**Background**

Contract growers sow rice, rape and cover crops on wet or steep fields that tractors can't enter. They need an agricultural quadcopter that carries a hopper of seed and spreads it in flight. It travels on a pickup and one person works it. In other seasons it sprays: a tank with its own pumps takes the hopper's place.

**Goals**

- Carry 35 L and 25 kg of seed or granules.
- Weigh 32 kg ready to fly, with pack and empty hopper.
- Hover loaded for 0.1 h on one pack, drawing 6.8 kW.
- Spread a 7 m swath from 3 m height.
- Show the pilot how much seed is left.
- Fold, unfold and change payload without tools.
- Refuse to start unless every folding part is locked.

**Constraints**

- Volume: 20,000 a year.
- Factory cost: at most €3,000 without the pack.
- Take-off: rotors turning, it stays over a 3.5 m square mat.
- Transport: folded with the hopper on, it fits a bay 1.8 m long, 0.95 m wide and 0.9 m high, and takes jolts of 3 g.
- Landing: twice the loaded weight, coming down on the feet of one end only.
- Environment: dust, rain, fertiliser and daily hosing. Electronics housings meet IPX6K.
- Pack: the growers' existing 52.2 V, 13 Ah pack, 58.8 V when full. Its body is 226 × 148 × 215 mm, it weighs 6.2 kg, and it is lifted out upward by its handle.
- Spray tank: it delivers at 0.5 bar through two 8 mm hoses. The spray heads stay on the aircraft.

**Design reasoning**

## Six minutes of hover sets the rotor size

The layout below adds up to an estimated 35.6 kg, over the 32 kg asked. I therefore size everything for 35.6 + 25 = 60.6 kg, or 594 N: 149 N per rotor.

Four rotors of 1,372 mm sweep 5.91 m². Ideal hover power is 594^1.5 / √(2 × 1.225 × 5.91) = 3.8 kW, so 6.8 kW allows an overall efficiency of 56%. That is tight and not yet shown: a rotor's draw has to be measured on a stand.

Each controller is limited to 4,000 W. Thrust then reaches 149 × (4,000 / 1,700)^(2/3) = 264 N, which is the load case for arms and frame.

| Choice | Taken | Alternative | Why it loses |
|---|---|---|---|
| Rotors | four of 1,372 mm | four of 1,000 mm | ideal power rises to 5.2 kW, which needs 77% efficiency |
| Fold | sideways, about near-upright pins | downward | an 848 mm arm hinged 419 mm above ground hits it |
| Hopper | between two crossbeams | slung below them | legs grow by the hopper's depth, and landing moments with them |
| Motor | outer rotor, direct drive | small motor with gears | four more sealed, lubricated boxes to buy |
| Blades | moulded nylon | laid-up carbon | lighter, but 160,000 blades a year of lay-up work against the cost limit |

## A frame round the hopper

Two extruded crossbeams stand before and behind the hopper, the front one 164 mm higher. Leaning side rails join them, so the hopper drops through. The front arms droop 6° and the rear arms rise 11°, which brings the motors to nearly one height.

At full thrust the front beam carries 264 N × 0.717 m = 189 N m at its antenna holes. With those cut out, the 36 × 56 mm section sees 32 MPa. The rear beam carries 264 N × 0.738 m = 195 N m, but has such holes in its lower flange only, and sees 32 MPa too. Still to be worked out are the swept arms' twist, 264 N × 0.565 m = 149 N m at the rear, which the brackets pass on to the rails, and the holes' notch effect in fatigue.

Each landing loop is 22 × 1.5 mm tube. With the whole double weight on the two rear feet, each takes 594 N. The tube bulges 100 mm behind the contact point: 59 N m over 464 mm³ is 128 MPa, well inside the 240 MPa yield of 6061-T6.

The hopper stands on three 50 kg load cells. Three points always share the load, and they tell the pilot the seed left.

## An arm that folds but doesn't rattle

The arm is a 50 × 46 mm carbon tube. Where it leaves its root, the longer rear one sees 264 N × 0.733 m, or 56 MPa.

The hinge pin stands 40 mm from the tube's axis, which leaves the middle of the joint free for the power lead. If the pin alone took the rear arm's 224 N m, its two bushes, 29 mm between centres, would carry 7.7 kN each. On 10 × 17 mm that is 45 MPa, against a rating of 140 MPa.

A hard face stops the open arm. A hand lever hooks over a thrust screw, 1.2 mm past centre, and draws the face tight. I set it for about 1 kN, to be tested; at 40 mm from the pin this resists 47 N sideways at the rear motor before the face opens. A sensor sees both the arm home and the lever shut, and bars the start otherwise.

## Rotor, blade and motor

The hub rocks ±8° on a pin, so uneven lift on the two blades doesn't bend the mast. Blades swing on 8 mm bolts and fold by hand.

Should the controllers' speed limit fail, a full pack gives 48 × 58.8 = 2,822 rpm unloaded. An estimated 0.265 kg blade with its centre at 0.28 m then pulls 6.5 kN, shared by the hub below and a strap above. Whether the blade's nylon eye bears this, warm, damp and after long use, must be worked out before release.

The blade is up to 10 mm thick for stiffness. Moulded solid, it would cool slowly and sink, so a panel is bonded into its underside and each moulding is about half as thick.

| Axis | Needed | Available |
|---|---|---|
| Rotor | about 11 N m in hover, 11.5 N m at the front (estimates) | 12 N m rated, 20 N m at 100 A |
| Spreader disc | 25 kg in 180 s is 0.14 kg/s; × 105 rad/s × 0.1575² m² = 0.4 N m, and 3 / 16 = 0.2 N m for the stirrer at its clutch's limit | 1.9 N m after a 40 : 16 belt |
| Hopper gate | 16 N of seed over the windows × 0.5 × 0.052 m = 0.4 N m | 2.5 N m through 78 : 24 teeth |

Two 6002 bearings, 32 mm apart, carry each motor. The camera tilts on a small bought servo.

## Metering and throwing the seed

Seed falls through three windows in a steel plate. A toothed gate below shuts them in 45° of turn. A stirrer, slowed 16 : 1 from the disc's shaft, keeps seed from bridging; a slip clutch protects it. The 315 mm disc throws at 16.5 m/s at 1,000 rpm.

For spraying, a toothed disc under each rear motor breaks up the liquid. The hose ends park under the rails while the hopper is on.

## Power and leads

Hover draws 6,800 / 52.2 = 130 A and full power 306 A, so the pack's floating connector is rated 350 A. For the rotors that is enough down to 16,000 / 350 = 45.7 V; for a pack that sags lower, the controllers need a limit on their input current, which isn't in the model yet. Controllers sit on the arms, in the rotors' wash, with short phase leads. Each arm's 12 mm lead has a slack loop at the hinge.

## What 20,000 a year pays for

| Pieces | Material | Process | What it asks |
|---|---|---|---|
| Beams, rails | aluminium 6061-T6 | extruded, sawn, drilled | constant section |
| Sockets, roots, brackets, motor base and bell, controller cases | aluminium A380 | die cast, fits machined | draft, even walls |
| Landing loops | aluminium 6061-T6 | bent soft, then aged | one bend radius, 50 mm |
| Hub, latch lever; mast | aluminium 7075-T6 | forged, machined; turned | parting line, draft; round profile |
| Mounts, blades, spreader housings | PA6-GF30 | injection moulded | draft, cored sections |
| Gate; spreader disc | acetal; PA6 | injection moulded | thin, even plates |
| Hopper | HDPE | blow moulded | round corners, 2.5 mm wall |
| Strap; latch base, stirrer, outlet plate | aluminium 5052-H32; stainless 304 | stamped | flat blanks, simple bends |

One arm root serves all four corners, and one bracket serves left and right. This saves tools.

Stators, magnet rings, carbon tubes, bearings, sensors, pack and screws are bought.

## Order of assembly and service

1. Bond and bolt sockets, beams, brackets and rails.
2. Add load cells, landing loops and cross tubes.
3. Fit battery cradle and nose.
4. Pin on the arms, with latches, motors and controllers.
5. Plug in the leads and close the power case under the cradle.
6. Lower in the hopper, then hang the spreader from it.
7. Fit the rotors and slide in the pack.

For a payload change, three thumb screws inside the hopper, two knobs and two plugs come undone by hand.

## Check against the brief

| Target | Verdict |
|---|---|
| 35 L, 25 kg | volume met, about 50 L to the brim; load to be tested |
| 32 kg | missed: 35.6 kg estimated; I know no cheap cure, so the buyer must decide |
| 0.1 h at 6.8 kW | missed: 679 Wh lasts 5.99 min with the pack drained, so there is no reserve. The flight board therefore lands the aircraft once a fifth of the charge is left, after 5.99 × 0.8 = 4.8 min; whether a fifth is enough is to be tested |
| 7 m swath | to be tested |
| Seed left shown | met by the load cells; accuracy to be tested |
| No tools | met for folding; the hand's reach to the screws inside the hopper to be tested |
| Locked before start | arms: a sensor on each, to be tested; blades: missed, as nothing senses them and they swing out by themselves. The flight board idles the rotors first and bars take-off while a folded blade shakes one, to be tested |
| 3.5 m mat | met: about 3.15 × 2.86 m |
| Transport bay | 1.71 m long and 0.80 m high, met as drawn; width, about 0.82 m, to be measured |
| 3 g jolts | to be tested |
| Landing | tube at 128 MPa; joints to be tested |
| IPX6K | not yet: the nose tray's fittings and bolts, the rear radar's screws, and the drive casing's motor slots and lower shaft opening need seals, then all housings are to be tested; likewise dust and fertiliser on motors and hinges |
| Pack | fits as drawn: guides leave 0.4 mm a side; the tolerances of cradle and pack must still be set against that |
| Spray hoses | connections provided; flow to be tested |
| €3,000 | not costed, which must be done before tools are ordered; moulded blades, direct drive and shared castings serve it |

Weak spots, of which I accept only the last:

- Front and rear rotor tips pass √(39² + 1,484²) − 1,372 = 113 mm apart. Rear arms as short as 748 mm would leave about 50 mm, so they are 848 mm long. This puts about 7 N more on each front rotor, which then needs about 11.5 N m in hover. That is only 4% under the rated 12, on an estimate, and longer arms add to it: the motor's heat must be measured first, and a stronger motor chosen if it runs too hot. A safe gap is still missed: touching blades would bring it down, and the worst sway is yet to be measured. If the tips don't clear then, the arms must grow further; the bay has 0.09 m to spare.
- Blade flutter is estimated at 2,700 rpm. That is above the 2,506 rpm free speed at 52.2 V but below that of a full pack, so the controllers hold the rotors to 2,200 rpm. Full thrust stays within that: hover takes about 1,700 W / 11 N m = 155 rad/s, or 1,480 rpm, and full thrust √(264 / 149) times as much, 1,970 rpm. The flutter speed itself is to be tested.
- The rear blades point forward when folded and set the 1.71 m length.

Any further growth of the arms, the missing seals and the limit on input current are not in the model that follows. Before its release the sway and the motors' heat must be measured, the strength of the blade's eye worked out, and the early landing, blade check and speed limit tried out. The buyer must first have settled the weight, shorter flights and blades without a lock.

design.py (build123d, millimetres) builds the pieces and their assembly, and ends with product, the parts list, where each made piece names the folder of its shop programs. Its other words: bodies: what moves as one, the first standing still; joins: how the copies of a body hold; joints: a tree, each at 0 in the pose drawn; stops: copies that meet at the end of a range; couples: gears, screws, belts and cables; springs: their two ends; cables: drawn only; order: each copy with the way it comes from, and how far; show: about six seconds of the product at work; bends: pressed aside as the other moves; carries: the load of its use; yearly: how many are made in a year; spec: the ratings, loads, sizes and flows of such a product; drives: what moves each axis; tools: tool points with their payload; balances: it walks, flies, swims or balances; unit: two parts of one bought reducer or screw. Part 1 of 4:

FILE: design.py
"""Folding agricultural quadcopter with a 35 L seed hopper and a disc spreader. The nose points to +y."""
import contextlib
import functools
import math

from build123d import *


# ---- Frame: two crossbeams, and two leaning side frames of rail, brackets and landing loop
REAR, FRONT, LEFT, RIGHT = -1, 1, -1, 1
SIDES, PRESS = (LEFT, RIGHT), 0.04  # interference of press fits
BEAM_H, BEAM_D, BEAM_WEB, BEAM_FLANGE = 56, 36, 2, 3
BEAM_FACE = {REAR: -195, FRONT: 368}  # y of the face toward the hopper
BEAM_Z = {REAR: 408, FRONT: 572}
BEAM_HALF = {REAR: 209, FRONT: 190}
BEAM_BOLT_RISE, BEAM_BOLT_IN = 17, 59
TRACK, SPLAY = 500, 6.5
RAIL_H, RAIL_W, RAIL_WALL, RAIL_GAP = 44, 26, 1.5, 48
RAIL_BOLTS, TONGUE_L, PLUG_PLAY = (12, 60), 69, 0.4  # bolts from each end; tongues and spigots are bedded in epoxy, which fills their play
COUPLING_ALONG, TIES = -36, (-132, -100)
LEG_D, LEG_WALL, LEG_BEND, LEG_OUT = 22, 1.5, 50, 13.5
LEG_TOP = {REAR: (-180, 371), FRONT: (374, 537)}  # y, and height along the side frame
FOOT = LEG_BEND + (LEG_D / 2 - LEG_OUT * math.sin(math.radians(SPLAY))) / math.cos(math.radians(SPLAY))
LEG_TURNS = [(-312, 104, 1), (-262, FOOT, 1), (-122, 33, -1), (288, 30, -1), (456, FOOT, 1)]  # bend centres and their sense
LEG_BOLTS, LEG_SEAT, SEAT_W, SEAT_H = (12, 38), 50, 24, {REAR: 9, FRONT: 7}
SEAT_ROOT, SEAT_FLARE = {REAR: 24, FRONT: 0}, 7  # the rear leg's seat runs on into the bracket's box and widens there, the front one stands on a gusset
CROSS_D, CROSS_WALL, CROSS_GAP, CROSS_BOLT = 18, 1.5, 16, 32
CROSS_DOWN = {REAR: 178, FRONT: 222}  # along the leg
TEE_SKEW, TEE_EYE, TEE_NECK = 5.8, 28, 24

# ---- Arms
ARM_SWEEP = {REAR: 40.5, FRONT: 24}
ARM_RISE = {REAR: 11, FRONT: -6}
ARM_ROLL = {REAR: 0, FRONT: 5}  # the front motors lean forward
ARM_LENGTH = {REAR: 848, FRONT: 708}  # stop face to motor axis; the rear arms' length keeps the rotor tips apart
TUBE_D, TUBE_WALL, TUBE_START, TUBE_PAST = 50, 2, 1, 36
PIN_D, PIN_SIDE, BUSH_D = 10, 40, 12  # shoulder screw ISO 7379
SOCKET_L, SOCKET_H, SOCKET_MOUTH, EAR_R = 60, 60, 73, 13
FORK_GAP, FORK_BACK, FORK_CORNER, KNUCKLE_H, KNUCKLE_D, KNUCKLE_RELIEF = 46.2, 20, 7, 44, 2 * EAR_R, 61
SPIGOT_L, SPIGOT_H, SPIGOT_D, SPIGOT_NECK = 67, 49.4, BEAM_D - 2 * BEAM_WEB - PLUG_PLAY, 7.8
CROSS_RIB, RIB_CROSSING, HARNESS_X = 4, {REAR: -43.5, FRONT: -45}, -23.5
ROOT_L, ROOT_D, ROOT_BORE, ROOT_BOLT, KEEPER_X, KEEPER_TOP = 115, 57, 50.2, 100, 12, 47.5
LATCH_PIVOT, LATCH_W, LATCH_LIFT = (-16, 40.5), 14, 20
HOOK_X, THRUST_Z, THRUST_HEAD, THRUST_CROWN = 20, LATCH_PIVOT[1] + 1.2, 4, 16  # the shut hook bears 1.2 past centre
FLAG_AT, FLAG_D, FLAG_GAP = (4, 52), 7, 1.5  # pegs on the lever, for the arm sensor
LATCH_SCREWS, LATCH_SHEET, LATCH_INSIDE, LATCH_BORE = (-28, -6), 2, 14.8, 5.1
SPRING_SEAT, SPRING_D, SPRING_WIRE = 49, 10, 1.2
SENSOR_Y, SENSOR_SCREWS, SENSOR_L, SENSOR_H = 19, (-5.5, -12.5), 16, 4.5
GATE_FLAT = 0.12  # where a casting's gate is trimmed
HOLDER_Y, HOLDER_W, HOLDER_BOLT, HOLDER_FOOT, HOLDER_SOLE = 78, 26, 7.5, 2.9, 17
JAW_R, LINER_R, LINER_ARC = 31, 28, 220

# ---- Motor mount and motor; heights in the motor count from its base
MOUNT_TOP, MOUNT_FOOT, CAP_BOTTOM, SADDLE_X = 62, -22, -34, 31
CAP_BOLTS = [(x, y) for x in (-35, 35) for y in (-34.5, 34.5)]
MOTOR_BOLTS = [(x, y) for x in (-19, 19) for y in (-19, 19)]
MOUNT_ROOF, LIMITER_D = 4, 10  # the motor's screws clamp steel sleeves, whose flanges carry the roof
DECK_D, DECK_T, RING_D, RING_SCREW_R = 140, 3, 165, 66
STATOR_D, STATOR_H, STATOR_BORE, STATOR_Z, SLOTS, POLES = 100, 33, 40, 14, 36, 42
SHAFT_D, BEARING_D, BEARING_W, BEARING_Z = 15, 32, 9, (3, 35)  # bearing 6002
CLIP_Z, CLIP_GROOVE, POST_TOP, LIP_D = 44, 33.7, 48, 27  # groove for DIN 472 32
BELL_D, BELL_BORE, BELL_RIM, BELL_TOP, MAGNET_H, COVER_SCREW_R = 117, 111, 13, 57, 35, 50
BEARING_SEAT, JOURNAL_D = BEARING_D - 0.015, SHAFT_D - 0.01  # M7 and g6
BELL_HUB_BORE = JOURNAL_D - PRESS
HUB_FOOT, HUB_SEAT, HUB_TOP, HUB_BLOCK, HUB_SLOT, STRAP_T = 68, 76, 88, 39.9, 27, 3
MAST_D, MAST_FLANGE, MAST_FLANGE_T = 20, 50, 4
MAST_TOP, MAST_EYE, MAST_EYE_Z = 110, 10, 101
TEETER_Z, TEETER_PIN, TEETER_LIMIT, BUFFER_X, BUFFER_H = 82, 8, 8, 33, 6.4
TEETER_L, TEETER_BUSH, TEETER_BUSH_L = 40, 10, 8  # a bush in each cheek of the hub: 10 MPa at 20 N m
HUB_BOLTS = [(x, y) for x in (-13.5, 13.5) for y in (-13.5, 13.5)]
PIVOT_R, BLADE_ROOT_D, BLADE_ROOT_T, BLADE_FOLD = 45, 38, 10, 109
BLADE_SLEEVE, BLADE_BUSH, WASHER_SQUEEZE = 12, 14, 0.15
PANEL_END, PANEL_RIM, PANEL_RING, PANEL_GLUE = 500, 3.5, (32, 21), 0.15  # a panel is bonded into each blade's underside, which halves the moulded thickness
# radius, leading edge, trailing edge, pitch angle, thickness, rise
BLADE_ROWS = [(55, 15, -15, 0, 9.6, 0), (80, 18, -21, 5, 9.6, 0), (115, 22, -33, 17, 10, 1), (160, 27, -55, 21, 10, 3), (220, 27, -53, 19, 9, 6),
              (350, 25, -46, 15, 7, 16), (500, 19, -36, 12, 5, 30), (630, 13, -28, 10, 3.2, 44), (686, 2, -24, 9, 2, 51)]
ROTOR_ANGLE = {(REAR, LEFT): 78, (REAR, RIGHT): 245, (FRONT, LEFT): 118, (FRONT, RIGHT): 312}  # from the arm
ROTOR_TEETER = {(REAR, LEFT): 2, (REAR, RIGHT): -6, (FRONT, LEFT): -7, (FRONT, RIGHT): 0}

# ---- Speed controller, on top of the tube
ESC_BACK, ESC_L, ESC_W, ESC_FLOOR, ESC_RIM, ESC_TOP = 238, 150, 60, 27, 54, 66
ESC_FEET, ESC_INLET, ESC_OUTLET_Z, ESC_BOARD_Z, ESC_BOARD = (-36, 56), -57, 43, 34, (128, 52)
FEED_PADS, PHASE_PADS, TERMINAL_HOLE = [(-39, y) for y in (5.5, -5.5)], [(25.5, y) for y in (16, 0, -16)], 4.4
FET_X, RIDGE, RIDGE_BACK, PAD_GAP, ESC_NOTCH = (14, 37), (10, 46), 2, 1, (-48, 16)  # a ridge of the case lies under each row of transistors
HARNESS_D, CORE_D, TERMINAL_W, TERMINAL_H, SPRAY_SOCKET = 12, 4.8, 10, 14, (-47, 17)  # cores of 6 mm2
LID_ROOF, PRESSURE_PAD = ESC_TOP - 1.6, (TERMINAL_W, 42, 17)  # the lid presses the board onto both ridges through the phase terminal
ESC_LID_SCREWS = [(x, y) for x in (-70, 70) for y in (-25, 25)]
ESC_BOARD_SCREWS = [(x, y) for x in (-59.5, 59.5) for y in (-21, 21)]
BOARD_T, GROMMET_HOLE, WIDE_HOLE, PLUG_HOLE, WALL = 1.6, 16, 20, 24, 2.5
GASKET_W, GASKET_T, GASKET_GAP, FOAM_T, FOAM_GAP, STOP_D = 3.2, 2.5, 2, 1.5, 1, 5.6  # stops round the screws set each gap

# ---- Atomizer, under each rear motor
STALK_X, STALK_FOOT, STALK_SCREW, SPRAY_SCREW = -23, -78, 10, 13.5
VALVE_X, INLET_X, SPRAY_RIM, SPRAY_DISC_Z = 44, 31, -236, -244

# ---- Hopper: z, then the right half of the plan from the rear face round to the front face
HOPPER_ROWS = [
    (216, 98, -130, 130, -98, 138, 25, 135, 78, 108, 107),
    (255, 102, -124, 134, -94, 150, 30, 147, 98, 120, 124),
    (395, 112, -120, 144, -90, 161, 20, 160, 76, 134, 100),
    (445, 122, -184, 158, -148, 162, -45, 158, 50, 134, 76),
    (485, 138, -230, 168, -172, 172, -75, 160, 25, 136, 52),
    (525, 156, -262, 216, -178, 222, -75, 205, 12, 176, 42),
    (560, 156, -265, 234, -182, 241, -75, 236, 12, 204, 44),
    (645, 154, -267, 224, -202, 264, -70, 263, 22, 228, 52),
    (678, 152, -268, 218, -212, 258, -72, 254, 18, 220, 48),
    (710, 151, -268, 212, -220, 228, -85, 222, 8, 194, 38),
    (748, 149, -268, 204, -228, 210, -100, 202, -8, 176, 22),
    (769, 147, -267, 198, -229, 202, -105, 194, -15, 168, 15)]
HOPPER_WALL, HOPPER_CORNER, HOPPER_SHOULDER, HOPPER_FOOT = 2.5, 26, 18, 196
FILLER = [(121, -215), (124, -100), (122, -68)]  # right half of the filler neck
FILLER_TOP, FILLER_CORNER = 794, 24
LID_STUDS = [((s * 70, y, FILLER_TOP - 7), (0, k, 0)) for s in SIDES for y, k in ((FILLER[0][1], -1), (FILLER[2][1], 1))]
STUD_D, STUD_H = 7.4, 1
CELL_H, CELL_BALL, CELL_PAD, CELL_BOLT, CELL_Y = 52, 9, 12, 20, 14
PAD_SCREW = -16  # a thumb screw from inside holds each seat on its pad
CELL_HOLES = ((1, 5.5), (-1, 10))  # for the screw above, for its head and the driver below
COLLAR_TOP, COLLAR_BOLT_X, COLLAR_BOLT_Z = 214, 70, 206

# ---- Spreader; its own y counts from the disc's axis
SPREADER_Y, DISC_D, DISC_RIM, DISC_FLAT, VANES = -52, 315, 64, 80, 6
DRIVE_Y, CASING_FLOOR, CASING_TOP, WELL_FLOOR = 240, 97, 125, 74
GATE_Z, GATE_T, PLATE_Z, PLATE_T, BARREL_TOP, BARREL_BORE = 128, 4, 132.3, 1.5, 150, 162
GATE_HUB, GATE_TRAVEL, WINDOW_R, WINDOW_ARC, WINDOWS = 44, 45, (36, 68), 40, (0, 180, 270)
MODULE, GATE_TEETH, PINION_TEETH, SERVO_ANGLE = 2, 78, 24, 73.5
BELT_Z, BELT_W, PULLEY_D, MOTOR_PULLEY_D = 109.2, 9, 37.4, 14.5  # HTD 3M, 40 and 16 teeth, drawn smooth at their tips
SPINDLE_D, SPINDLE_Z, SPINDLE_PIN_Z, SPINDLE_CLIP_Z, SPINDLE_FLATS = 8, (52, 146), 91, 56, 6  # for bearings 608
SPINDLE_BEARINGS, SPINDLE_SEAT, SEAT_STOCK, STIRRER_T, PULLEY_PIN_Z = (99.5, 120), 22 - PRESS, 0.6, 3, 113.5
LOCK_ANGLES, LOCK_Z, LOCK_R, LOCK_NUT_R, LOCK_RIBS, PLATE_SCREW_R = (25, 205), 143, 90, 84.5, 9.5, 17
CASING_SCREWS = [(s * x, y) for s in SIDES for x, y in ((53.5, 120), (61, 276.5))]
CASING_PILOTS, PILOT_PIN, PILOT_FOOT = [tuple(polar(37.5, a))[:2] for a in (225, 315)], 7.5, 113.5  # they keep both bearing seats in line
REDUCER_D, REDUCER_TOP, REDUCER_RATIO, FLATS_Z, STIRRER_HUB = 26, 166, 16, 139, (12, 9)  # the stirrer turns at 75 rpm at most
DISC_MOTOR_SCREWS = [(x, DRIVE_Y + y) for x in (-11, 11) for y in (-11, 11)]
SPREADER_BOARD, SPREADER_BOARD_Y = (88, 50), 168
SPREADER_BOARD_SCREWS = [(x, y) for x in (-39, 39) for y in (-20, 20)]

# ---- Battery cradle and nose; the cradle's own y counts from its middle, the nose's from the front beam's front face
CRADLE_W, CRADLE_D, CRADLE_FLOOR, CRADLE_TOP, CRADLE_BACK = 246, 166, 464, 600, 545
BATTERY, BATTERY_Z, CATCH_Z = (226, 148, 215), 470, 588
CATCH_W, CATCH_L, CATCH_T, CATCH_BARB, CATCH_Y = 36, 55, 2.2, 2.7, 80  # the pack's own sprung catch
POWER_BOARD, POWER_BOARD_Z, POWER_PLUG_X, POWER_PLUG_Y, PORT_Z, SENSOR_PORT, FEED_PORT = (150, 110), 440, 44, 28, 447, 48, 43
PACK_PADS, PACK_HOLE, PLUG_POLE, XT90_L = [(s * 18, 32) for s in SIDES], 6.3, 5.45, 48  # half the pitch of an XT90PW, and its length with the plug in
POWER_CASE, POWER_FLOOR, POWER_RIM = (226, 132), 430, CRADLE_FLOOR - FOAM_GAP  # the cradle's floor is its lid
POWER_CASE_SCREWS, POWER_SCREW_Z, THROTTLE_SOCKET = [(x, y) for x in (-82, -24, 82) for y in (-70, 70)], CRADLE_FLOOR + 1.6, (67, 10)
CONTACT, CONTACT_Z, CONTACT_FLANGE, CONTACT_FLOAT, GUIDE_PLAY = (70, 20), (456, 482), 3, 1, 0.4  # the connector floats further than the pack's guides let it stray
CONTACT_POSTS, POST_D, POST_RIBS = [(s * 52, 0) for s in SIDES], 6, 13
POWER_BOARD_SCREWS, POWER_BOARD_T = [(x, y) for x in (-68, -14, 68) for y in (-49, 49)], 2
NOSE_BOLTS = [(x, z) for x in (-106, 106) for z in (559, 585)]
NOSE_PLAN, NOSE_FLOOR, NOSE_SEAM, NOSE_TOP = [(120, 0), (120, 105), (54, 238)], 525, 600, 652
NOSE_SCREWS = [(s * x, y) for s in SIDES for x, y in ((125, 25), (83.5, 190))]
FLIGHT_BOARD, FLIGHT_BOARD_Y, DAMPER_H = (100, 70), 66, 10
FLIGHT_SOCKETS = {"supply": (42, -17), "rear arm": (42, -4), "front arm": (42, 5), "lamp": (42, 16), "radio": (-7, 28), "stereo camera": (7, 28), "gimbal": (24, 28), "radar": (-22, 28)}
FLIGHT_BOARD_SCREWS = [(x, y) for x in (-45, 45) for y in (-30, 30)]
RADIO_Y, RADIO_SCREW, STEREO_Y, STEREO_SCREW, LAMP_AT, NOSE_PORT = 124, 20, 158, 50, (90, 92), (90, 46)
LAMP_SCREW = 7
LAMP_SCREWS = [(s * LAMP_AT[0], LAMP_AT[1] + k * LAMP_SCREW) for s in SIDES for k in SIDES]
CAMERA_Y, CAMERA_Z, GIMBAL_X, GIMBAL_SCREW = 200, 502, 29, 8
RADAR_D, RADAR_L, RADAR_EAR_R, RADAR_FOOT_R, RADAR_DROP, RADAR_X, RADAR_CUP, TOP_RADAR_Y = 104, 116, 57, 28, 68, -38, 30, 100
ANTENNA_X = {REAR: 137, FRONT: 160}

UP, DOWN, CUT = (0, 0, 1), (0, 0, -1), Mode.SUBTRACT
PITCH = {3: 0.5, 4: 0.7, 5: 0.8, 6: 1, 8: 1.25, 10: 1.5}


# ======== Sketches and features
def polar(r, angle):
    return Vector(r, 0).rotate(Axis.Z, angle)


def circle_of(r, count, start=0):
    return [tuple(polar(r, start + 360 * k / count))[:2] for k in range(count)]


def heading(v):
    return math.degrees(math.atan2(v.Y, v.X))


def both(half):
    """A plan from its right half."""
    return [*half, *[(-p[0], *p[1:]) for p in half[::-1]]]


def outline(points, r=0):
    """A polygon with corners of radius r; a third number is that corner's own radius."""
    if sum(a[0] * b[1] - a[1] * b[0] for a, b in zip(points, [*points[1:], points[0]])) < 0:
        points = points[::-1]
    corners = []
    for k, p in enumerate(points):
        at, radius = Vector(*p[:2]), p[2] if len(p) > 2 else r
        a, b = ((Vector(*points[i % len(points)][:2]) - at).normalized() for i in (k - 1, k + 1))
        half = math.radians(a.get_angle(b)) / 2
        corners.append([at + a * (radius / math.tan(half)), at + (a + b).normalized() * (radius / math.sin(half) - radius), at + b * (radius / math.tan(half))] if radius else [at])
    edges = []
    for here, after in zip(corners, [*corners[1:], corners[0]]):
        edges += [Edge.make_three_point_arc(*here)] if len(here) > 1 else []
        edges.append(Edge.make_line(here[-1], after[0]))
    return Face(Wire(edges))


def rect(w, h, r=0, x=0, y=0):
    return outline([(x - w / 2, y - h / 2), (x + w / 2, y - h / 2), (x + w / 2, y + h / 2), (x - w / 2, y + h / 2)], r)


def disc(d, x=0, y=0):
    return Face(Wire.make_circle(d / 2, Plane((x, y, 0))))


def lead_in(x, y, size=1):
    """Takes a chamfer off the square corner at x, y."""
    return outline([(x + a, y + b) for a, b in circle_of(size, 4)])


def sector(r0, r1, middle, arc):
    inner, outer = ([polar(r, middle + k * arc / 2) for k in (-1, 0, 1)] for r in (r0, r1))
    return Face(Wire([Edge.make_line(inner[0], outer[0]), Edge.make_three_point_arc(*outer), Edge.make_line(outer[2], inner[2]), Edge.make_three_point_arc(*inner[::-1])]))


def pear(r0, r1, y):
    """The hull of a circle at the origin and one at y."""
    lean = math.degrees(math.asin((r0 - r1) / y))
    near, far = [polar(r0, a) for a in (180 - lean, 270, lean)], [polar(r1, a) + (0, y) for a in (lean, 90, 180 - lean)]
    return Face(Wire([Edge.make_three_point_arc(*near), Edge.make_line(near[2], far[0]), Edge.make_three_point_arc(*far), Edge.make_line(far[2], near[0])]))


def gear(teeth, start, backlash=0.2):
    """Involute teeth of 20 degrees, the first one at the angle start."""
    pitch = MODULE * teeth / 2
    base, root, tip = pitch * math.cos(math.radians(20)), pitch - 1.25 * MODULE, pitch + MODULE
    involute = lambda r: math.tan(math.acos(min(base / r, 1))) - math.acos(min(base / r, 1))
    half = lambda r: math.degrees((math.pi * MODULE / 2 - backlash) / (2 * pitch) + involute(pitch) - involute(r))
    edges = []
    for k in range(teeth):
        a = start + 360 * k / teeth
        rising, falling = ([polar(r, a + s * half(r)) for r in (root, pitch, tip)] for s in (-1, 1))
        edges += [Edge.make_three_point_arc(*rising), Edge.make_line(rising[2], falling[2]), Edge.make_three_point_arc(*falling[::-1]),
                  Edge.make_line(falling[0], polar(root, a + 360 / teeth - half(root)))]
    return Face(Wire(edges))


def pad(sketch, z0, z1, draft=0, mode=Mode.ADD, on=Location()):
    """Extrudes a sketch from z0 to z1; draft narrows it toward z1. A list of sketches or of places makes a pattern."""
    listed = lambda what: what if isinstance(what, list) else [what]
    solids = [extrude(face, abs(z1 - z0), dir=UP, taper=draft, mode=Mode.PRIVATE).solid() for face in listed(sketch)]
    add([place * Pos(0, 0, z0) * (solid if z1 > z0 else solid.mirror(Plane.XY)) for solid in solids for place in listed(on)], mode=mode)


def around(count, start=0):
    return [Rot(0, 0, start + 360 * k / count) for k in range(count)]


def pocket(sketch, z0, z1, draft=0, on=Location()):
    pad(sketch, z0, z1, draft, CUT, on)


def window(r0, r1, middle, arc, z0, z1, ease=0.15):
    """Cuts a sector that is narrower by ease all round at z1."""
    loft([Pos(0, 0, z0) * sector(r0, r1, middle, arc), Pos(0, 0, z1) * sector(r0 + ease, r1 - ease, middle, arc - math.degrees(2 * ease / r0))], mode=CUT)


def turned(profile, mode=Mode.ADD, on=Location()):
    """Revolves (radius, z) points about z."""
    add(on * revolve(Plane.XZ * outline(profile), Axis.Z, mode=Mode.PRIVATE), mode=mode)


def facing(at, way):
    return Plane(at, z_dir=way).location


def hole(at, along, d, depth, how="drill", pitch=None):
    """how: drill, ream, tap (through) or blind (tapped to depth)."""
    return dict(at=Vector(at), along=Vector(along).normalized(), d=d, depth=depth, how=how, pitch=pitch or PITCH.get(d))


def drill(holes):
    for h in holes:
        pocket(disc(h["d"]), -1, h["depth"], on=facing(h["at"], h["along"]))
        if h["how"] == "blind":
            r, deep = (h["d"] - h["pitch"]) / 2, h["depth"] + 2 * h["pitch"]
            turned([(0, 0), (r, 0), (r, deep), (0, deep + 0.6 * r)], CUT, facing(h["at"], h["along"]))


def even(rows, count):
    """Rows at even steps, on curves that pass through the given ones and never overshoot them."""
    rates = [[(v - u) / (b[0] - a[0]) for u, v in zip(a, b)] for a, b in zip(rows, rows[1:])]
    slopes = [rates[0], *([2 * p * q / (p + q) if p * q > 0 else 0 for p, q in zip(a, b)] for a, b in zip(rates, rates[1:])), rates[-1]]
    out = []
    for i in range(count):
        s = rows[0][0] + (rows[-1][0] - rows[0][0]) * i / (count - 1)
        k = max(j for j in range(len(rates)) if rows[j][0] <= s)
        h = rows[k + 1][0] - rows[k][0]
        t = (s - rows[k][0]) / h
        out.append([(1 + 2 * t) * (1 - t) ** 2 * a + t * (1 - t) ** 2 * h * p + t * t * (3 - 2 * t) * b + t * t * (t - 1) * h * q
                    for a, b, p, q in zip(rows[k], rows[k + 1], slopes[k], slopes[k + 1])])
    return out


def inset(points, by, drift=None):
    """A polygon moved in by a wall; drift is how far each corner wanders for one millimetre of height."""
    out = []
    for k, p in enumerate(points):
        at, lean = Vector(*p[:2]), drift[k] if drift else Vector()
        m, n = (v.normalized().rotate(Axis.Z, 90) for v in (at - Vector(*points[k - 1][:2]), Vector(*points[(k + 1) % len(points)][:2]) - at))
        a, b = (by * math.hypot(1, v.dot(lean)) for v in (m, n))
        det = m.X * n.Y - m.Y * n.X
        out.append((at.X + (a * n.Y - b * m.Y) / det, at.Y + (b * m.X - a * n.X) / det, *p[2:]))
    return out


ALONG_X, ALONG_Y = Plane.YZ.location, Plane.XZ.location  # sketches in (y, z) pulled to +x, and in (x, z) pulled to -y


# ======== Skeleton
def side_frame(side):
    """The rail's plane: x forward, y up the leaning frame, z to the right."""
    up = Vector(UP).rotate(Axis.Y, -side * SPLAY)
    return Plane((side * (TRACK / 2 - LEG_OUT), 0, 0), x_dir=(0, 1, 0), z_dir=Vector(0, 1, 0).cross(up)).location


def beam_frame(end):
    return Pos(0, BEAM_FACE[end] + end * BEAM_D / 2, BEAM_Z[end])


def point(frame, *at):
    return (frame * Pos(*at)).position


def way(frame, *along):
    return point(frame, *along) - frame.position


def hand(end, side):
    """1 where the arm folds anticlockwise, seen from above."""
    return -end * side


def socket_frame(end, side):
    """At the hinge pin: x outward, y along the pin, z away from the hopper."""
    out = Vector(side, 0, 0).rotate(Axis.Y, -side * ARM_RISE[end])
    return Plane(Vector(side * BEAM_HALF[end], BEAM_FACE[end] + end * BEAM_WEB, BEAM_Z[end]) + out * SOCKET_L, x_dir=out, z_dir=(0, end, 0)).location


def arm_in_socket(end, h):
    along = Vector(1, 0, 0).rotate(Axis.Y, -ARM_SWEEP[end])
    return Plane((0, 0, 0), x_dir=along, z_dir=(0, h, 0)).location * Pos(0, -h * PIN_SIDE, 0)


def beam_in_socket(end, h):
    return Pos(-SOCKET_L, 0, 0) * Rot(0, 0, -h * ARM_RISE[end])


def arm_frame(end, side):
    """At the stop face: x along the tube, z along the hinge pin."""
    return socket_frame(end, side) * arm_in_socket(end, hand(end, side))


def tip_frame(end, side):
    """Where the motor's axis, z, crosses the tube's."""
    return arm_frame(end, side) * Pos(ARM_LENGTH[end], 0, 0) * Rot(-side * ARM_ROLL[end], 0, 0)


def leg_runs():
    """Start and end of each straight of a landing loop, from its rear end to its front end."""
    stations, runs = [(*LEG_TOP[REAR], 0), *LEG_TURNS, (*LEG_TOP[FRONT], 0)], []
    for a, b in zip(stations, stations[1:]):
        span = Vector(*b[:2]) - Vector(*a[:2])
        across = polar(LEG_BEND, heading(span) - math.degrees(math.asin((b[2] - a[2]) * LEG_BEND / span.length)) - 90)
        runs.append((Vector(*a[:2]) + across * a[2], Vector(*b[:2]) + across * b[2]))
    return runs


CORNERS = [(end, side) for end in (REAR, FRONT) for side in SIDES]
RAIL_END = {end: Vector(BEAM_FACE[end], BEAM_Z[end] / math.cos(math.radians(SPLAY))) for end in (REAR, FRONT)}
RAIL_SLOPE = heading(RAIL_END[FRONT] - RAIL_END[REAR])
RAIL_L = round((RAIL_END[FRONT] - RAIL_END[REAR]).length) - 2 * RAIL_GAP
RAIL = Pos((RAIL_END[FRONT] + RAIL_END[REAR]) / 2) * Rot(0, 0, RAIL_SLOPE)
LEG = {end: Pos(*LEG_TOP[end]) * Rot(0, 0, heading(run[0] - run[1]) + 90 * (1 - end)) for end, run in ((REAR, leg_runs()[0]), (FRONT, leg_runs()[-1]))}  # x down the leg
CELL_ALONG = round((CELL_Y - RAIL.position.X) / math.cos(math.radians(RAIL_SLOPE)) + RAIL_H / 2 * math.tan(math.radians(RAIL_SLOPE)))
CELLS = [beam_frame(REAR) * Pos(0, 0, BEAM_H / 2), *[side_frame(s) * RAIL * Pos(CELL_ALONG, RAIL_H / 2) * Rot(-90, 0, 0) for s in SIDES]]
CELL_PADS = [Pos(point(cell, 0, 0, CELL_H - CELL_PAD)) * Rot(0, 0, turn) for cell, turn in zip(CELLS, (0, 90, 90))]  # each lies level on its ball
SPREADER, NOSE, CRADLE = Pos(0, SPREADER_Y, 0), Pos(0, BEAM_FACE[FRONT] + BEAM_D, 0), Pos(0, BEAM_FACE[FRONT] - CRADLE_D / 2, 0)
SERVO_AT = polar(MODULE * (GATE_TEETH + PINION_TEETH) / 2, SERVO_ANGLE)
SERVO_SCREWS = [(SERVO_AT.X, SERVO_AT.Y + y) for y in (-14, 34)]


def crossing(end, side):
    """Where a cross tube meets the leg."""
    return point(side_frame(side) * LEG[end], CROSS_DOWN[end], 0, side * LEG_OUT)


HOLDER_AT = Vector(HOLDER_Y, RAIL.position.Y + (HOLDER_Y - RAIL.position.X) * math.tan(math.radians(RAIL_SLOPE)))


def holder_reach(end):
    """From the holder's foot to the folded tube: outward and upward."""
    tube = point(side_frame(RIGHT).inverse() * socket_frame(end, RIGHT), PIN_SIDE, 0, 0)
    return round(tube.Z - RAIL_W / 2, 1), round(tube.Y - HOLDER_AT.Y, 1)


def jaw_frame(end):
    """In the holder: x is the way that the folding tube comes from."""
    return Pos(*holder_reach(end)) * Rot(0, 0, ARM_RISE[end] - SPLAY)


def corner_bolts(end):
    """(x, z) from the beam's middle: two into the rail bracket, two with nuts."""
    outer = [point(side_frame(RIGHT), 0, RAIL_END[end].Y + s * BEAM_BOLT_RISE, 0) for s in SIDES]
    return [(p.X, p.Z - BEAM_Z[end]) for p in outer] + [(BEAM_HALF[end] - BEAM_BOLT_IN, s * BEAM_BOLT_RISE) for s in SIDES]


# ======== Frame
def beam_holes(end):
    across = lambda x, z, d: hole((x, -BEAM_D / 2, z), (0, 1, 0), d, BEAM_D)
    holes = [across(s * x, z, 6.6) for s in SIDES for x, z in corner_bolts(end)]
    holes += [hole((s * ANTENNA_X[end], 0, k * BEAM_H / 2), (0, 0, -k), 7, BEAM_FLANGE + 1) for s in SIDES for k in ((-1, 1) if end == FRONT else (-1,))]
    if end == FRONT:
        return holes + [across(x, z - BEAM_Z[end], 8) for x, z in NOSE_BOLTS]
    return holes + [hole((s * CELL_BOLT, 0, k * BEAM_H / 2), (0, 0, -k), d, 5) for s in SIDES for k, d in CELL_HOLES]


BEAM_SECTION = (BEAM_D, BEAM_H, 4), (BEAM_D - 2 * BEAM_WEB, BEAM_H - 2 * BEAM_FLANGE, 0.5)


def crossbeam(end):
    with BuildPart() as p:
        pad(rect(*BEAM_SECTION[0]), -BEAM_HALF[end], BEAM_HALF[end], on=ALONG_X)
        pocket(rect(*BEAM_SECTION[1]), -BEAM_HALF[end], BEAM_HALF[end], on=ALONG_X)
        drill(beam_holes(end))
    return p.part


def make_rear_beam():
    return crossbeam(REAR)


def make_front_beam():
    return crossbeam(FRONT)


RAIL_HOLES = [*[hole((s * (RAIL_L / 2 - x), 0, RAIL_W / 2), DOWN, 5.5, RAIL_W) for s in SIDES for x in RAIL_BOLTS],
              *[hole(point(RAIL.inverse(), HOLDER_AT + (s * HOLDER_BOLT, 0, RAIL_W / 2)), DOWN, 8, RAIL_W) for s in SIDES],
              *[hole((CELL_ALONG + s * CELL_BOLT, k * RAIL_H / 2, 0), (0, -k, 0), d, 5) for s in SIDES for k, d in CELL_HOLES],
              hole((COUPLING_ALONG, -RAIL_H / 2, 0), (0, 1, 0), 7, 5)]


def make_side_rail():
    with BuildPart() as p:
        pad(rect(RAIL_H, RAIL_W, 2), -RAIL_L / 2, RAIL_L / 2, on=ALONG_X)
        pocket(rect(RAIL_H - 2 * RAIL_WALL, RAIL_W - 2 * RAIL_WALL, 0.5), -RAIL_L / 2, RAIL_L / 2, on=ALONG_X)
        drill(RAIL_HOLES)
    return p.part


def bracket_holes(end):
    return [hole((0, s * BEAM_BOLT_RISE, 0), (-end, 0, 0), 6, 16, "blind") for s in SIDES]


def rail_bracket(end, raw=False):
    """Joins beam, rail and leg. It has a leg seat on each face, so that it serves left and right."""
    rail, leg = Pos(-RAIL_END[end]) * RAIL * Pos(end * RAIL_L / 2, 0), Pos(-RAIL_END[end]) * LEG[end]
    flat = lambda frame, x, y: tuple(point(frame, x, y, 0))[:2]
    body = [(0, -BEAM_H / 2), flat(rail, end * 0.2, -RAIL_H / 2), flat(rail, end * 0.2, RAIL_H / 2), (0, BEAM_H / 2)]
    body.insert(2 + end, (-end * 26, end * BEAM_H / 2))
    body = body[::-end]
    gusset = [(-end * 2, -29), (-end * 2, -26), flat(rail, end * 2, -20), flat(leg, LEG_SEAT - 2, -end * 7), flat(leg, 2, -end * 7)]
    root, half = SEAT_ROOT[end], SEAT_W / 2
    flare = [(-2, -half - SEAT_FLARE), (8, -half, 15)] if end == REAR else []
    seat = [(LEG_SEAT, -half), (LEG_SEAT, half), (-root, half), (-root, -half), *flare]
    tongue, tip = (RAIL_W - PLUG_PLAY) / 2 - RAIL_WALL, TONGUE_L - 1.5
    with BuildPart() as box:
        pad(outline(body), 0, RAIL_W / 2)
        walls = box.faces().filter_by(Axis.Z, reverse=True).filter_by(Axis.X, reverse=True)
        draft(walls, Plane.XY, 1.5)  # the foot has none, so that it lies flat on the beam
        mirror(about=Plane.XY)
    with BuildPart() as p:
        for s in SIDES:
            pad(outline(seat, 3), 0, s * SEAT_H[end], 2, on=leg)
            if end == FRONT:
                pad(outline(gusset), 0, s * 3.4, 2)
            else:
                pocket(outline([(-6, -16), (7, -7), (7, 0), (-18, 0)], 2), s * SEAT_H[end], s * 3, 5, on=leg)  # the flare is cored to a rib
            pocket(disc(LEG_D, 0, s * LEG_OUT), -root - 1, LEG_SEAT + 1, on=leg * ALONG_X)
        add(box.part)
        for s in SIDES:
            pad(rect(TONGUE_L, RAIL_H - 2 * RAIL_WALL - PLUG_PLAY, 2, -end * (tip - TONGUE_L / 2)), 0, s * tongue, 1.5, on=rail)
            pocket(outline(inset(body, 3.5), 2), s * RAIL_W / 2, s * 1.5, 3)
            pocket(rect(TONGUE_L - 7, 34, 3, -end * (TONGUE_L / 2 - 2)), s * tongue, s * 1.5, 3, on=rail)
            for x in RAIL_BOLTS:
                pad(disc(12, -end * x), 0, s * tongue, 3, on=rail)
        for s in SIDES:
            turned([(0, 1), (5.5, 1), (5.5, 23, 3), (0, 23)], on=facing((0, s * BEAM_BOLT_RISE, 0), (-end, 0, 0)))
        for s in SIDES:
            for x in RAIL_BOLTS:
                pocket(disc(6.3, -end * x), s * tongue, 0, 2, on=rail)
            for x in LEG_BOLTS:
                pocket(disc(6, x), s * 7, 0, 2, on=leg)
            pocket(disc(4.5), 0, 17.5, 1.5, on=facing((0, s * BEAM_BOLT_RISE, 0), (-end, 0, 0)))
            pocket(lead_in(-end * tip, s * tongue), -RAIL_H / 2, RAIL_H / 2, on=rail * ALONG_Y)
        if not raw:
            drill(bracket_holes(end))
    return p.part


def make_rear_bracket(raw=False):
    return rail_bracket(REAR, raw)


def make_front_bracket(raw=False):
    return rail_bracket(FRONT, raw)


def socket_holes(end, h):
    arm, beam = arm_in_socket(end, h), beam_in_socket(end, h)
    tapped = lambda x, y, *thread: hole(point(arm, x, y, SOCKET_H / 2), (0, -h, 0), *thread)
    holes = [hole((0, h * SOCKET_H / 2, 0), (0, -h, 0), PIN_D, SOCKET_H, "ream"), *[tapped(x, 0, 4, 8, "tap") for x in LATCH_SCREWS], *[tapped(x, h * SENSOR_Y, 3, 4.3, "blind") for x in SENSOR_SCREWS]]
    return holes + [hole(point(beam, ANTENNA_X[end] - BEAM_HALF[end], s * SPIGOT_H / 2, BEAM_D / 2 - BEAM_WEB), way(beam, 0, -s, 0), 5, SPIGOT_NECK + 1, "tap") for s in SIDES if end == FRONT]


def socket_shell(end, top, reach, r, draft, x0):
    """The socket's box along the arm, cut off at x0 from the beam's end."""
    with BuildPart() as p:
        lean = 150 * math.tan(math.radians(draft))
        pad(outline([(-reach, -top, r), (150 - reach, -top - lean), (150 - reach, top + lean), (-reach, top, r)]), -120, 20 * bool(draft), on=arm_in_socket(end, 1) * ALONG_X)
        pad(rect(120, 120, 0, x0 + 60), 0, 80, 1.5, Mode.INTERSECT, beam_in_socket(end, 1))
    return p.part


def socket_room(end):
    """Four bays round the crossed ribs, which meet each wall squarely."""
    x, step = RIB_CROSSING[end], CROSS_RIB / math.sqrt(2)
    whole = lambda tip, *half: [tip, *half, *[(a, -b, *r) for a, b, *r in half[::-1]]]
    bays = [whole((x + step, 0, 2), (x + 20, 20 - step, 3), (x + 20, 30), (40, 30)), whole((x - step, 0, 2), (x - step - 6, 6, 2), (x - 22, 6)),
            *[[(x, s * step, 2), (x + 16, s * (16 + step), 2), (x + 16, s * 30), (x - 25, s * 30), (x - 25, s * 10), (x + step - 10, s * 10)] for s in SIDES]]
    with BuildPart() as p:
        pad([outline(bay) for bay in bays], 0, 80, 0.55)
        add(socket_shell(end, 22, SOCKET_MOUTH - PIN_SIDE - 4, 16, 0.7, 3.5), mode=Mode.INTERSECT)
    return p.part


def hinge_socket(end, h, raw=False):
    """A forked box on a spigot. Its rim stops the open arm, the harness passes through it, and two crossed ribs take the arm's twist."""
    beam, reach, neck = beam_in_socket(end, 1), SOCKET_MOUTH - PIN_SIDE, 22 if end == REAR else 39
    with BuildPart() as p:
        add(socket_shell(end, SOCKET_H / 2, reach, 22, 0, 0))
        pad([disc(2 * EAR_R), outline([(0, -EAR_R), (-32, -EAR_R, 20), (-53, 0), (0, 0)])], -SOCKET_H / 2, SOCKET_H / 2, on=ALONG_Y)
        pocket(rect(2, SOCKET_H, 0, EAR_R + 1 - GATE_FLAT), -5, 5)
        pocket(rect(120, FORK_GAP + 0.2), -EAR_R - 1, 0, 0.55)
        pad(rect(SPIGOT_L + 3, SPIGOT_H, 1, 1.5 - SPIGOT_L / 2), 0, SPIGOT_D, 0.7, on=beam)
        pocket(lead_in(-SPIGOT_L, SPIGOT_D, 1.4), -SPIGOT_H / 2, SPIGOT_H / 2, on=beam * ALONG_Y)
        with BuildPart(mode=CUT):
            pad(rect(SPIGOT_L - 3, SPIGOT_H - 5, 3, 1 - SPIGOT_L / 2), 0, SPIGOT_D - 2.5, 1.5, on=beam)
            pocket([rect(neck, 10, 2, 2.5 - neck / 2, s * (SPIGOT_H / 2 - SPIGOT_NECK + 5)) for s in SIDES], SPIGOT_D - 1, 0, 1, on=beam)
            for (x, z), wide in zip(corner_bolts(end), (0, 0, 12, 12)):
                pocket(rect(13.5 + wide, 25.5, 6, x - BEAM_HALF[end] - wide / 2, z + math.copysign(6, z)), SPIGOT_D - 1, 0, 1, on=beam)
        add(socket_room(end), mode=CUT)
        for x, z in corner_bolts(end):
            pocket(disc(7.8, x - BEAM_HALF[end], z), SPIGOT_D, 0, 1, on=beam)
        if not raw:
            pocket(rect(60, FORK_GAP, FORK_CORNER, 30 - FORK_BACK), -EAR_R - 1, EAR_R + 1)
            drill(socket_holes(end, 1))
        if h < 0:
            mirror(about=Plane.XZ, mode=Mode.REPLACE)
    return p.part


def make_rear_left_socket(raw=False):
    return hinge_socket(REAR, hand(REAR, LEFT), raw)


def make_rear_right_socket(raw=False):
    return hinge_socket(REAR, hand(REAR, RIGHT), raw)


def make_front_left_socket(raw=False):
    return hinge_socket(FRONT, hand(FRONT, LEFT), raw)


def make_front_right_socket(raw=False):
    return hinge_socket(FRONT, hand(FRONT, RIGHT), raw)


LOOP_HOLES = [*[hole(point(LEG[end], x, 0, LEG_D / 2), DOWN, 5.5, LEG_D) for end in LEG for x in LEG_BOLTS],
              *[hole(point(LEG[end], CROSS_DOWN[end], LEG_D / 2, 0), way(LEG[end], 0, -1, 0), 5.5, LEG_D) for end in LEG]]


def make_landing_loop():
    runs = leg_runs()
    with BuildPart() as p:
        with BuildLine() as path:
            for (a, b), after in zip(runs, [*runs[1:], None]):
                Line(a, b)
                if after:
                    TangentArc(b, after[0], tangent=b - a)
        with BuildSketch(Plane(runs[0][0], x_dir=UP, z_dir=runs[0][1] - runs[0][0])):
            Circle(LEG_D / 2)
            Circle(LEG_D / 2 - LEG_WALL, mode=CUT)
        sweep(path=path.wire())
        drill(LOOP_HOLES)
    return p.part


def make_leg_cap():
    with BuildPart() as p:
        pad(rect(LEG_SEAT - 2, 27, 5, LEG_SEAT / 2), 3, 14, 18)
        pocket(disc(LEG_D), 0, LEG_SEAT, on=ALONG_X)
        for x in LEG_BOLTS:
            pocket(disc(5.7, x), 14, 8, 1)
    return p.part


TEE_SLIT = 0.3


def tee_half(h):
    """The eye, along y, takes the leg; the neck takes the cross tube. Two bolts draw the halves shut."""
    neck = Rot(0, 0, TEE_SKEW)
    with BuildPart() as p:
        turned([(0, -23), (TEE_EYE / 2 - 1, -23), (TEE_EYE / 2, -16), (TEE_EYE / 2, 16), (TEE_EYE / 2 - 1, 23), (0, 23)], on=ALONG_Y)
        pad(disc(TEE_NECK), 0, 45, on=neck * ALONG_X)
        pad(outline([(8, -21), (38, -6), (36, 14), (8, 21)]), 0, 2.5, 2)
        pad(rect(84, 44), TEE_SLIT, 20, 2, Mode.INTERSECT)
        pocket(disc(LEG_D + 0.4), -23, 23, on=ALONG_Y)
        turned([(0, 0), (CROSS_D / 2, 0), (CROSS_D / 2, 46), (0, 46)], CUT, neck * ALONG_X)
        for x in (0, CROSS_BOLT):
            pocket(disc(4.7, x), 15, 5, 1, on=neck)
        if h < 0:
            mirror(about=Plane.XZ, mode=Mode.REPLACE)
    return p.part


def make_left_tee_half():
    return tee_half(1)


def make_right_tee_half():
    return tee_half(-1)


def cross_holes(end):
    across = way(side_frame(RIGHT) * LEG[end], 1, 0, 0).cross(Vector(1, 0, 0)).normalized()
    holes = [hole(Vector(s * (crossing(end, RIGHT).X - CROSS_BOLT), 0, 0) - across * CROSS_D / 2, across, 4.5, CROSS_D) for s in SIDES]
    return holes + [hole((RADAR_X - RADAR_CUP / 2, -CROSS_D / 2, 0), (0, 1, 0), 4.5, CROSS_D)] * (end == REAR)


def cross_half(end):
    return round(crossing(end, RIGHT).X - CROSS_GAP)


def cross_tube(end):
    with BuildPart() as p:
        pad(disc(CROSS_D), -cross_half(end), cross_half(end), on=ALONG_X)
        pocket(disc(CROSS_D - 2 * CROSS_WALL), -cross_half(end), cross_half(end), on=ALONG_X)
        drill(cross_holes(end))
    return p.part


def make_rear_cross_tube():
    return cross_tube(REAR)


def make_front_cross_tube():
    return cross_tube(FRONT)


HOLDER_HOLES = [hole((0, 0, s * HOLDER_BOLT), (1, 0, 0), 5.5, HOLDER_FOOT + 1) for s in SIDES]


def make_arm_holder(raw=False):
    """A ribbed fork with a jaw for each folded arm; x is outward, y up."""
    (x, high), (_, low) = holder_reach(FRONT), holder_reach(REAR)
    fork = [(0, -HOLDER_SOLE), (40, -HOLDER_SOLE), (x - 28, low - 8), (x - 12, low + 27), (66, -4), (x - 12, high - 27), (x - 28, high + 8), (40, HOLDER_SOLE), (0, HOLDER_SOLE)]
    jaws = [jaw_frame(end) for end in (REAR, FRONT)]
    with BuildPart() as p:
        for s in SIDES:
            z = s * HOLDER_W / 2
            loft([outline(fork), Pos(0, 0, z) * outline([(0 if a < 1 else a, b) for a, b in inset(fork, 0.3)])])
            loft([Pos(0, 0, z) * outline(inset(fork, 2.6), 1.5), Pos(0, 0, s * 1.2) * outline(inset(fork, HOLDER_FOOT), 1.2)], mode=CUT)
        for s in SIDES:
            pad(disc(2 * JAW_R), 0, s * HOLDER_W / 2, 1, on=jaws)
        for s in SIDES:
            pocket(disc(2 * LINER_R + 0.4), s * HOLDER_W / 2, 0, 0.7, on=jaws)
            pocket(rect(40, 80, 0, 31), s * HOLDER_W / 2, 0, 1, on=jaws)
        if not raw:
            drill(HOLDER_HOLES)
    return p.part


def make_holder_liner():
    """Its lips close 1.5 over the folded tube on each side."""
    with BuildPart() as p:
        pad(sector(TUBE_D / 2, LINER_R, 180, LINER_ARC), -HOLDER_W / 2, HOLDER_W / 2)
    return p.part


# ======== Arm
ROOT_HOLES = [hole((0, PIN_SIDE, KNUCKLE_H / 2), DOWN, BUSH_D, KNUCKLE_H, "ream"), hole((ROOT_BOLT, -ROOT_D / 2, 0), (0, 1, 0), 5.5, ROOT_D),
              *[hole((1, 0, s * THRUST_Z), (1, 0, 0), 5, KEEPER_X - 1, "tap") for s in SIDES]]


def make_arm_root(raw=False):
    """It has a keeper above and below, so that it serves all four corners."""
    with BuildPart() as p:
        for s in SIDES:
            pad(outline([(1, 15), (58, 15), (7, PIN_SIDE + 10), (1, PIN_SIDE + 10)]), 0, s * (KNUCKLE_H / 2 - 0.5), 1.5)
            pocket(outline([(8, 18), (46, 18), (11.5, 38.5), (8, 32)], 1.5), s * KNUCKLE_H / 2, s * 2, 1.5)
            pad(disc(KNUCKLE_D, 0, PIN_SIDE), 0, s * KNUCKLE_H / 2, 1.5)
            pad(rect(KEEPER_X - 0.8, LATCH_W + 1, 1, KEEPER_X / 2 + 0.5), s * 28, s * KEEPER_TOP, 1)
            pad(rect(22, 8, 1, 14), s * 28, s * 35, 1)
            pad(rect(5, 18, 1, 3.5, SENSOR_Y - 4), s * 22, s * (SOCKET_H / 2 + 6), 1)  # the arm sensor's flag
        turned([(0, 0), (33, 0), (33, 7), (31, 9), (31, 44), (ROOT_D / 2, 50), (ROOT_D / 2, ROOT_L - 2), (ROOT_D / 2 - 1, ROOT_L), (0, ROOT_L)], on=ALONG_X)
        pocket(rect(20, 2, 0, 0, GATE_FLAT - 34), -5, 5)
        pocket(disc(KNUCKLE_RELIEF), -KNUCKLE_D / 2, 0, 2, on=ALONG_X)  # the eye is thick at its ends, which carry the arm, and cored between them
        for s in SIDES:
            pocket(outline([(3.5, 29.5), (29, 29.5), (11.5, 39.5)], 1.5), s * KNUCKLE_H / 2, s * 2, 1.5)
            pocket([rect(8, 8, 1.5, 0, s * 32.5), disc(3.8, 0, s * THRUST_Z)], 0, KEEPER_X - 3.5, 3, on=ALONG_X)
        if raw:
            pocket(disc(ROOT_BORE - 0.6), 0, ROOT_L / 2, 0.7, on=ALONG_X)
            pocket(disc(ROOT_BORE - 0.6), ROOT_L, ROOT_L / 2, 0.7, on=ALONG_X)
            for s in SIDES:
                pocket(disc(BUSH_D - 1, 0, PIN_SIDE), s * KNUCKLE_H / 2, 0, 1.5)
        else:
            pocket(disc(ROOT_BORE), 0, ROOT_L, on=ALONG_X)
            drill(ROOT_HOLES)
    return p.part


def arm_tube(end, side):
    """Its origin is on the motor's axis."""
    root = Pos(-ARM_LENGTH[end], 0, 0) * Rot(side * ARM_ROLL[end], 0, 0)
    with BuildPart() as p:
        pad(disc(TUBE_D), TUBE_START - ARM_LENGTH[end], TUBE_PAST, on=ALONG_X)
        pocket(disc(TUBE_D - 2 * TUBE_WALL), -ARM_LENGTH[end], TUBE_PAST, on=ALONG_X)
        drill([hole(point(root, ROOT_BOLT, -TUBE_D / 2, 0), way(root, 0, 1, 0), 5.5, TUBE_D), hole((0, -TUBE_D / 2, 0), (0, 1, 0), 5.5, TUBE_D)])
        drill([hole((x - ESC_BACK, 0, TUBE_D / 2), DOWN, d, 10) for x, d in ((ESC_FEET[0], 7), (ESC_FEET[1], 7), (ESC_INLET, 22))])
        drill([hole((STALK_X, 0, -TUBE_D / 2), UP, 8, 5), hole((STALK_X + VALVE_X, 0, -TUBE_D / 2), UP, 13, 5)] * (end == REAR))
    return p.part


LATCH_CHEEK = [(-33.5, 34), (-0.5, 34), (-10, 47, 4), (-22, 47, 4)]


def make_latch_base():
    z, t, half = SOCKET_H / 2, LATCH_SHEET, LATCH_INSIDE / 2
    with BuildPart() as p:
        pad(outline(both([(half + t, z, 2 * t), (half + t, 50), (half, 50), (half, z + t, t)])), LATCH_CHEEK[0][0], LATCH_CHEEK[1][0], on=ALONG_X)
        pad(outline([(LATCH_CHEEK[0][0], z), (LATCH_CHEEK[1][0], z), *LATCH_CHEEK[1:], LATCH_CHEEK[0]]), -10, 10, mode=Mode.INTERSECT, on=ALONG_Y)
        pocket(disc(LATCH_BORE, *LATCH_PIVOT), -10, 10, on=ALONG_Y)
        for x in LATCH_SCREWS:
            pocket(disc(4.5, x), z, z + t)
    return p.part


LEVER_HOLES = [hole((LATCH_PIVOT[0], LATCH_PIVOT[1], LATCH_W / 2), DOWN, LATCH_BORE, LATCH_W, "ream")]

def make_latch_lever(raw=False):
    """x along the arm, y up. Pressed down, its hook passes over the crown of the thrust screw, draws the arm onto its stop, and comes to rest past centre.
    The spring sits on the peg under its tail."""
    seat, x, under = SPRING_SEAT, HOOK_X, KEEPER_TOP - 0.8
    side = [(-35, seat, 1), (-22, seat, 1), (-22, 34.5, 5.5), (-10.5, 34.5, 5.5), (-10.5, under, 2), (x - 1, under, 0.5), (x - 1, 39.5, 1), (x + 1, 36, 1), (x + 7, 36, 2), (x + 16, 47, 4),
            (66, 37, 20), (86, 36, 10), (98, 45, 1.5), (95, 49, 1.5), (84, 41.5, 6), (66, 43, 20), (26, 58.5, 20), (-35, 55, 2)]
    with BuildPart() as p:
        for s in SIDES:
            pad(outline(side), 0, s * LATCH_W / 2, 3)
            pad(disc(FLAG_D, *FLAG_AT), s * (LATCH_W / 2 - 1), s * (SENSOR_Y + 1), 3)
        pad(disc(7), -1, 4, 8, on=facing((LATCH_SCREWS[0], seat, 0), (0, -1, 0)))
        if not raw:
            pocket(rect(x, 14, 0, x / 2, KEEPER_TOP - 7), -LATCH_W, LATCH_W)
            drill(LEVER_HOLES)
    return p.part


SPRING_FITTED = SPRING_SEAT - SOCKET_H / 2 - LATCH_SHEET


def make_latch_spring():
    return sleeve(SPRING_D, SPRING_D - 2 * SPRING_WIRE, SPRING_FITTED)  # the envelope of its coils


MOUNT_HOLES = [hole((0, -30, 0), (0, 1, 0), 5.5, 60)]


def make_motor_mount(raw=False):
    with BuildPart() as p:
        pad(rect(98, 60, 8, 1), MOUNT_FOOT, MOUNT_TOP, 1)
        pad(rect(100, 80, 8, 1), MOUNT_FOOT, MOUNT_FOOT + 4, 1)
        for x in (-27, -18, -9, 9, 18, 27):
            loft([Pos(0, 0, MOUNT_FOOT + 2) * rect(3.4, 76, 0, x), Pos(0, 0, MOUNT_TOP) * rect(1.8, 68, 0, x)])
        pocket(rect(92, 54, 5, 1), MOUNT_FOOT, MOUNT_TOP - MOUNT_ROOF, 1)
        for s in SIDES:
            pad(rect(3.2, 56, 0, s * SADDLE_X), MOUNT_TOP - 2, 6, 0.6)
            pad(rect(11, 3.6, 0, 0, s * (TUBE_D / 2 + 1.2)), MOUNT_TOP - 2, -7, 0.6)  # the cross bolt clamps the tube through this pad
        pocket(disc(TUBE_D), -52, TUBE_PAST + 1, on=ALONG_X)
        pocket(outline(both([(TUBE_D / 2 + 0.5, MOUNT_FOOT - 1), (TUBE_D / 2, 0)])), -52, -38, on=ALONG_X)
        pad(disc(LIP_D - 0.2), MOUNT_TOP, MOUNT_TOP + 2, 2)  # pilot for the motor
        pocket(disc(22), MOUNT_TOP + 2, MOUNT_TOP - MOUNT_ROOF, 1)
        for at in MOTOR_BOLTS:
            pocket(disc(LIMITER_D + 0.3, *at), MOUNT_TOP, MOUNT_TOP - MOUNT_ROOF, 1)
        for at in CAP_BOLTS:
            pocket(disc(4.6, *at), MOUNT_FOOT + 4, MOUNT_FOOT, 1)
        if not raw:
            drill(MOUNT_HOLES)
    return p.part


CAP_TOP = MOUNT_FOOT - 0.6  # the slit that the clamp bolts draw on


def make_mount_cap():
    with BuildPart() as p:
        pad(rect(100, 80, 8, 1), CAP_TOP, CAP_BOTTOM, 2)
        pocket(rect(95, 75, 5.5, 1), CAP_TOP, CAP_BOTTOM + WALL, 2)
        for s in SIDES:
            pad(rect(3, 46, 0, s * SADDLE_X), CAP_BOTTOM + 1, -14, 1)
        for at in CAP_BOLTS:
            pad(disc(9.6, *at), CAP_BOTTOM + 1, CAP_TOP, 1)
            pocket(disc(4.8, *at), CAP_TOP, CAP_BOTTOM, 0.7)
        pocket(disc(TUBE_D), -52, TUBE_PAST + 1, on=ALONG_X)
        for d, x, y in ((4.5, 0, -STALK_SCREW), (4.5, 0, STALK_SCREW), (7, 0, 0), (11, VALVE_X, 0)):
            pocket(disc(d, STALK_X + x, y), CAP_BOTTOM + WALL, CAP_BOTTOM, 1)
    return p.part


# ======== Motor and rotor
BASE_HOLES = [*[hole((*at, 0), UP, 6, 11, "tap") for at in MOTOR_BOLTS], *[hole((*at, 0), UP, 3, DECK_T, "tap") for at in circle_of(RING_SCREW_R, 3, 30)]]


def make_motor_base(raw=False):
    seat, bore = STATOR_BORE / 2, BEARING_SEAT / 2
    if raw:
        post = [(seat + 1, STATOR_Z + 0.5), (seat + 0.4, POST_TOP), (bore - 0.4, POST_TOP), (bore - 1.2, DECK_T + 0.5), (LIP_D / 2 - 0.4, DECK_T + 0.5), (LIP_D / 2 - 0.6, 0)]
    else:
        post = [(seat, STATOR_Z), (seat, POST_TOP - 0.5), (seat - 0.5, POST_TOP), (bore + 0.5, POST_TOP), (bore, POST_TOP - 0.5), (bore, CLIP_Z + 1.3), (CLIP_GROOVE / 2, CLIP_Z + 1.3),
                (CLIP_GROOVE / 2, CLIP_Z), (bore, CLIP_Z), (bore, DECK_T), (LIP_D / 2, DECK_T), (LIP_D / 2, 0)]
    with BuildPart() as p:
        turned([(DECK_D / 2, 0), (DECK_D / 2 - 0.2, 8), (DECK_D / 2 - 2, 8), (DECK_D / 2 - 2.3, DECK_T), (23, DECK_T, 1), (22.6, post[0][1]), *post])
        for k in range(6):
            window(40, 62, 60 * k, 44, DECK_T, 0)  # cooling air
        for at in MOTOR_BOLTS:
            pad(disc(12, *at), 1, 11, 2)
            pocket(disc(4.6, *at), 11, 0, 2)
        if not raw:
            drill(BASE_HOLES)
    return p.part


BELL_HOLES = [*[hole((*at, BELL_TOP), DOWN, 5, 8.5, "tap") for at in HUB_BOLTS], *[hole((*at, BELL_TOP), DOWN, 3, 3, "tap") for at in circle_of(COVER_SCREW_R, 3, 30)]]


def make_motor_bell(raw=False):
    bore, hub, under = BELL_BORE / 2, BELL_HUB_BORE / 2, BELL_TOP - 3
    if raw:
        inside = [(hub - 0.8, BELL_TOP), (hub - 0.4, CLIP_Z - 0.5), (10, CLIP_Z - 0.5)]
        seat = [(bore - 1.8, BELL_RIM + MAGNET_H - 0.5), (bore - 1, BELL_RIM + MAGNET_H - 0.5), (bore - 0.3, BELL_RIM)]
    else:
        inside = [(hub, BELL_TOP), (hub, CLIP_Z), (10, CLIP_Z)]
        seat = [(bore - 1.8, BELL_RIM + MAGNET_H), (bore, BELL_RIM + MAGNET_H), (bore, BELL_RIM + 0.5), (bore + 0.5, BELL_RIM)]
    with BuildPart() as p:
        turned([(BELL_D / 2, BELL_RIM), (BELL_D / 2 - 0.8, BELL_TOP, 3), *inside, (10.6, under, 1), (bore - 2, under, 1), *seat])
        for k in range(6):
            window(30, 44, 60 * k + 30, 36, BELL_TOP, under)
        for at in HUB_BOLTS:
            pad(disc(11, *at), under + 1, BELL_TOP - 8.5, 3)
        if not raw:
            drill(BELL_HOLES)
    return p.part


SHAFT_FOOT, SHAFT_HEAD, PILOT_D = BEARING_Z[0] + 0.3, BELL_TOP + 1.5, 17
SHAFT_PROFILE = [(SHAFT_D / 2 - 0.5, SHAFT_FOOT), (JOURNAL_D / 2, SHAFT_FOOT + 1), (JOURNAL_D / 2, BELL_TOP), (PILOT_D / 2 - 0.03, BELL_TOP), (PILOT_D / 2 - 0.03, SHAFT_HEAD)]
SHAFT_HOLE = hole((0, 0, SHAFT_FOOT), UP, 6, 13, "blind")


def make_motor_shaft():
    """Its head pilots the rotor mast."""
    with BuildPart() as p:
        turned([(0, SHAFT_FOOT), *SHAFT_PROFILE, (0, SHAFT_HEAD)])
        drill([SHAFT_HOLE])
    return p.part


def sleeve(outside, inside, length):
    with BuildPart() as p:
        with BuildSketch():
            Circle(outside / 2)
            Circle(inside / 2, mode=CUT)
        extrude(amount=length)
    return p.part


SPACER_L = BEARING_Z[1] - BEARING_Z[0] - BEARING_W
OUTER_SPACER, INNER_SPACER = (31.8, 28, SPACER_L), (19, 15.2, SPACER_L)


def make_outer_spacer():
    return sleeve(*OUTER_SPACER)


def make_inner_spacer():
    return sleeve(*INNER_SPACER)


GUARD_TOP, COVER_RIM = 23, 26
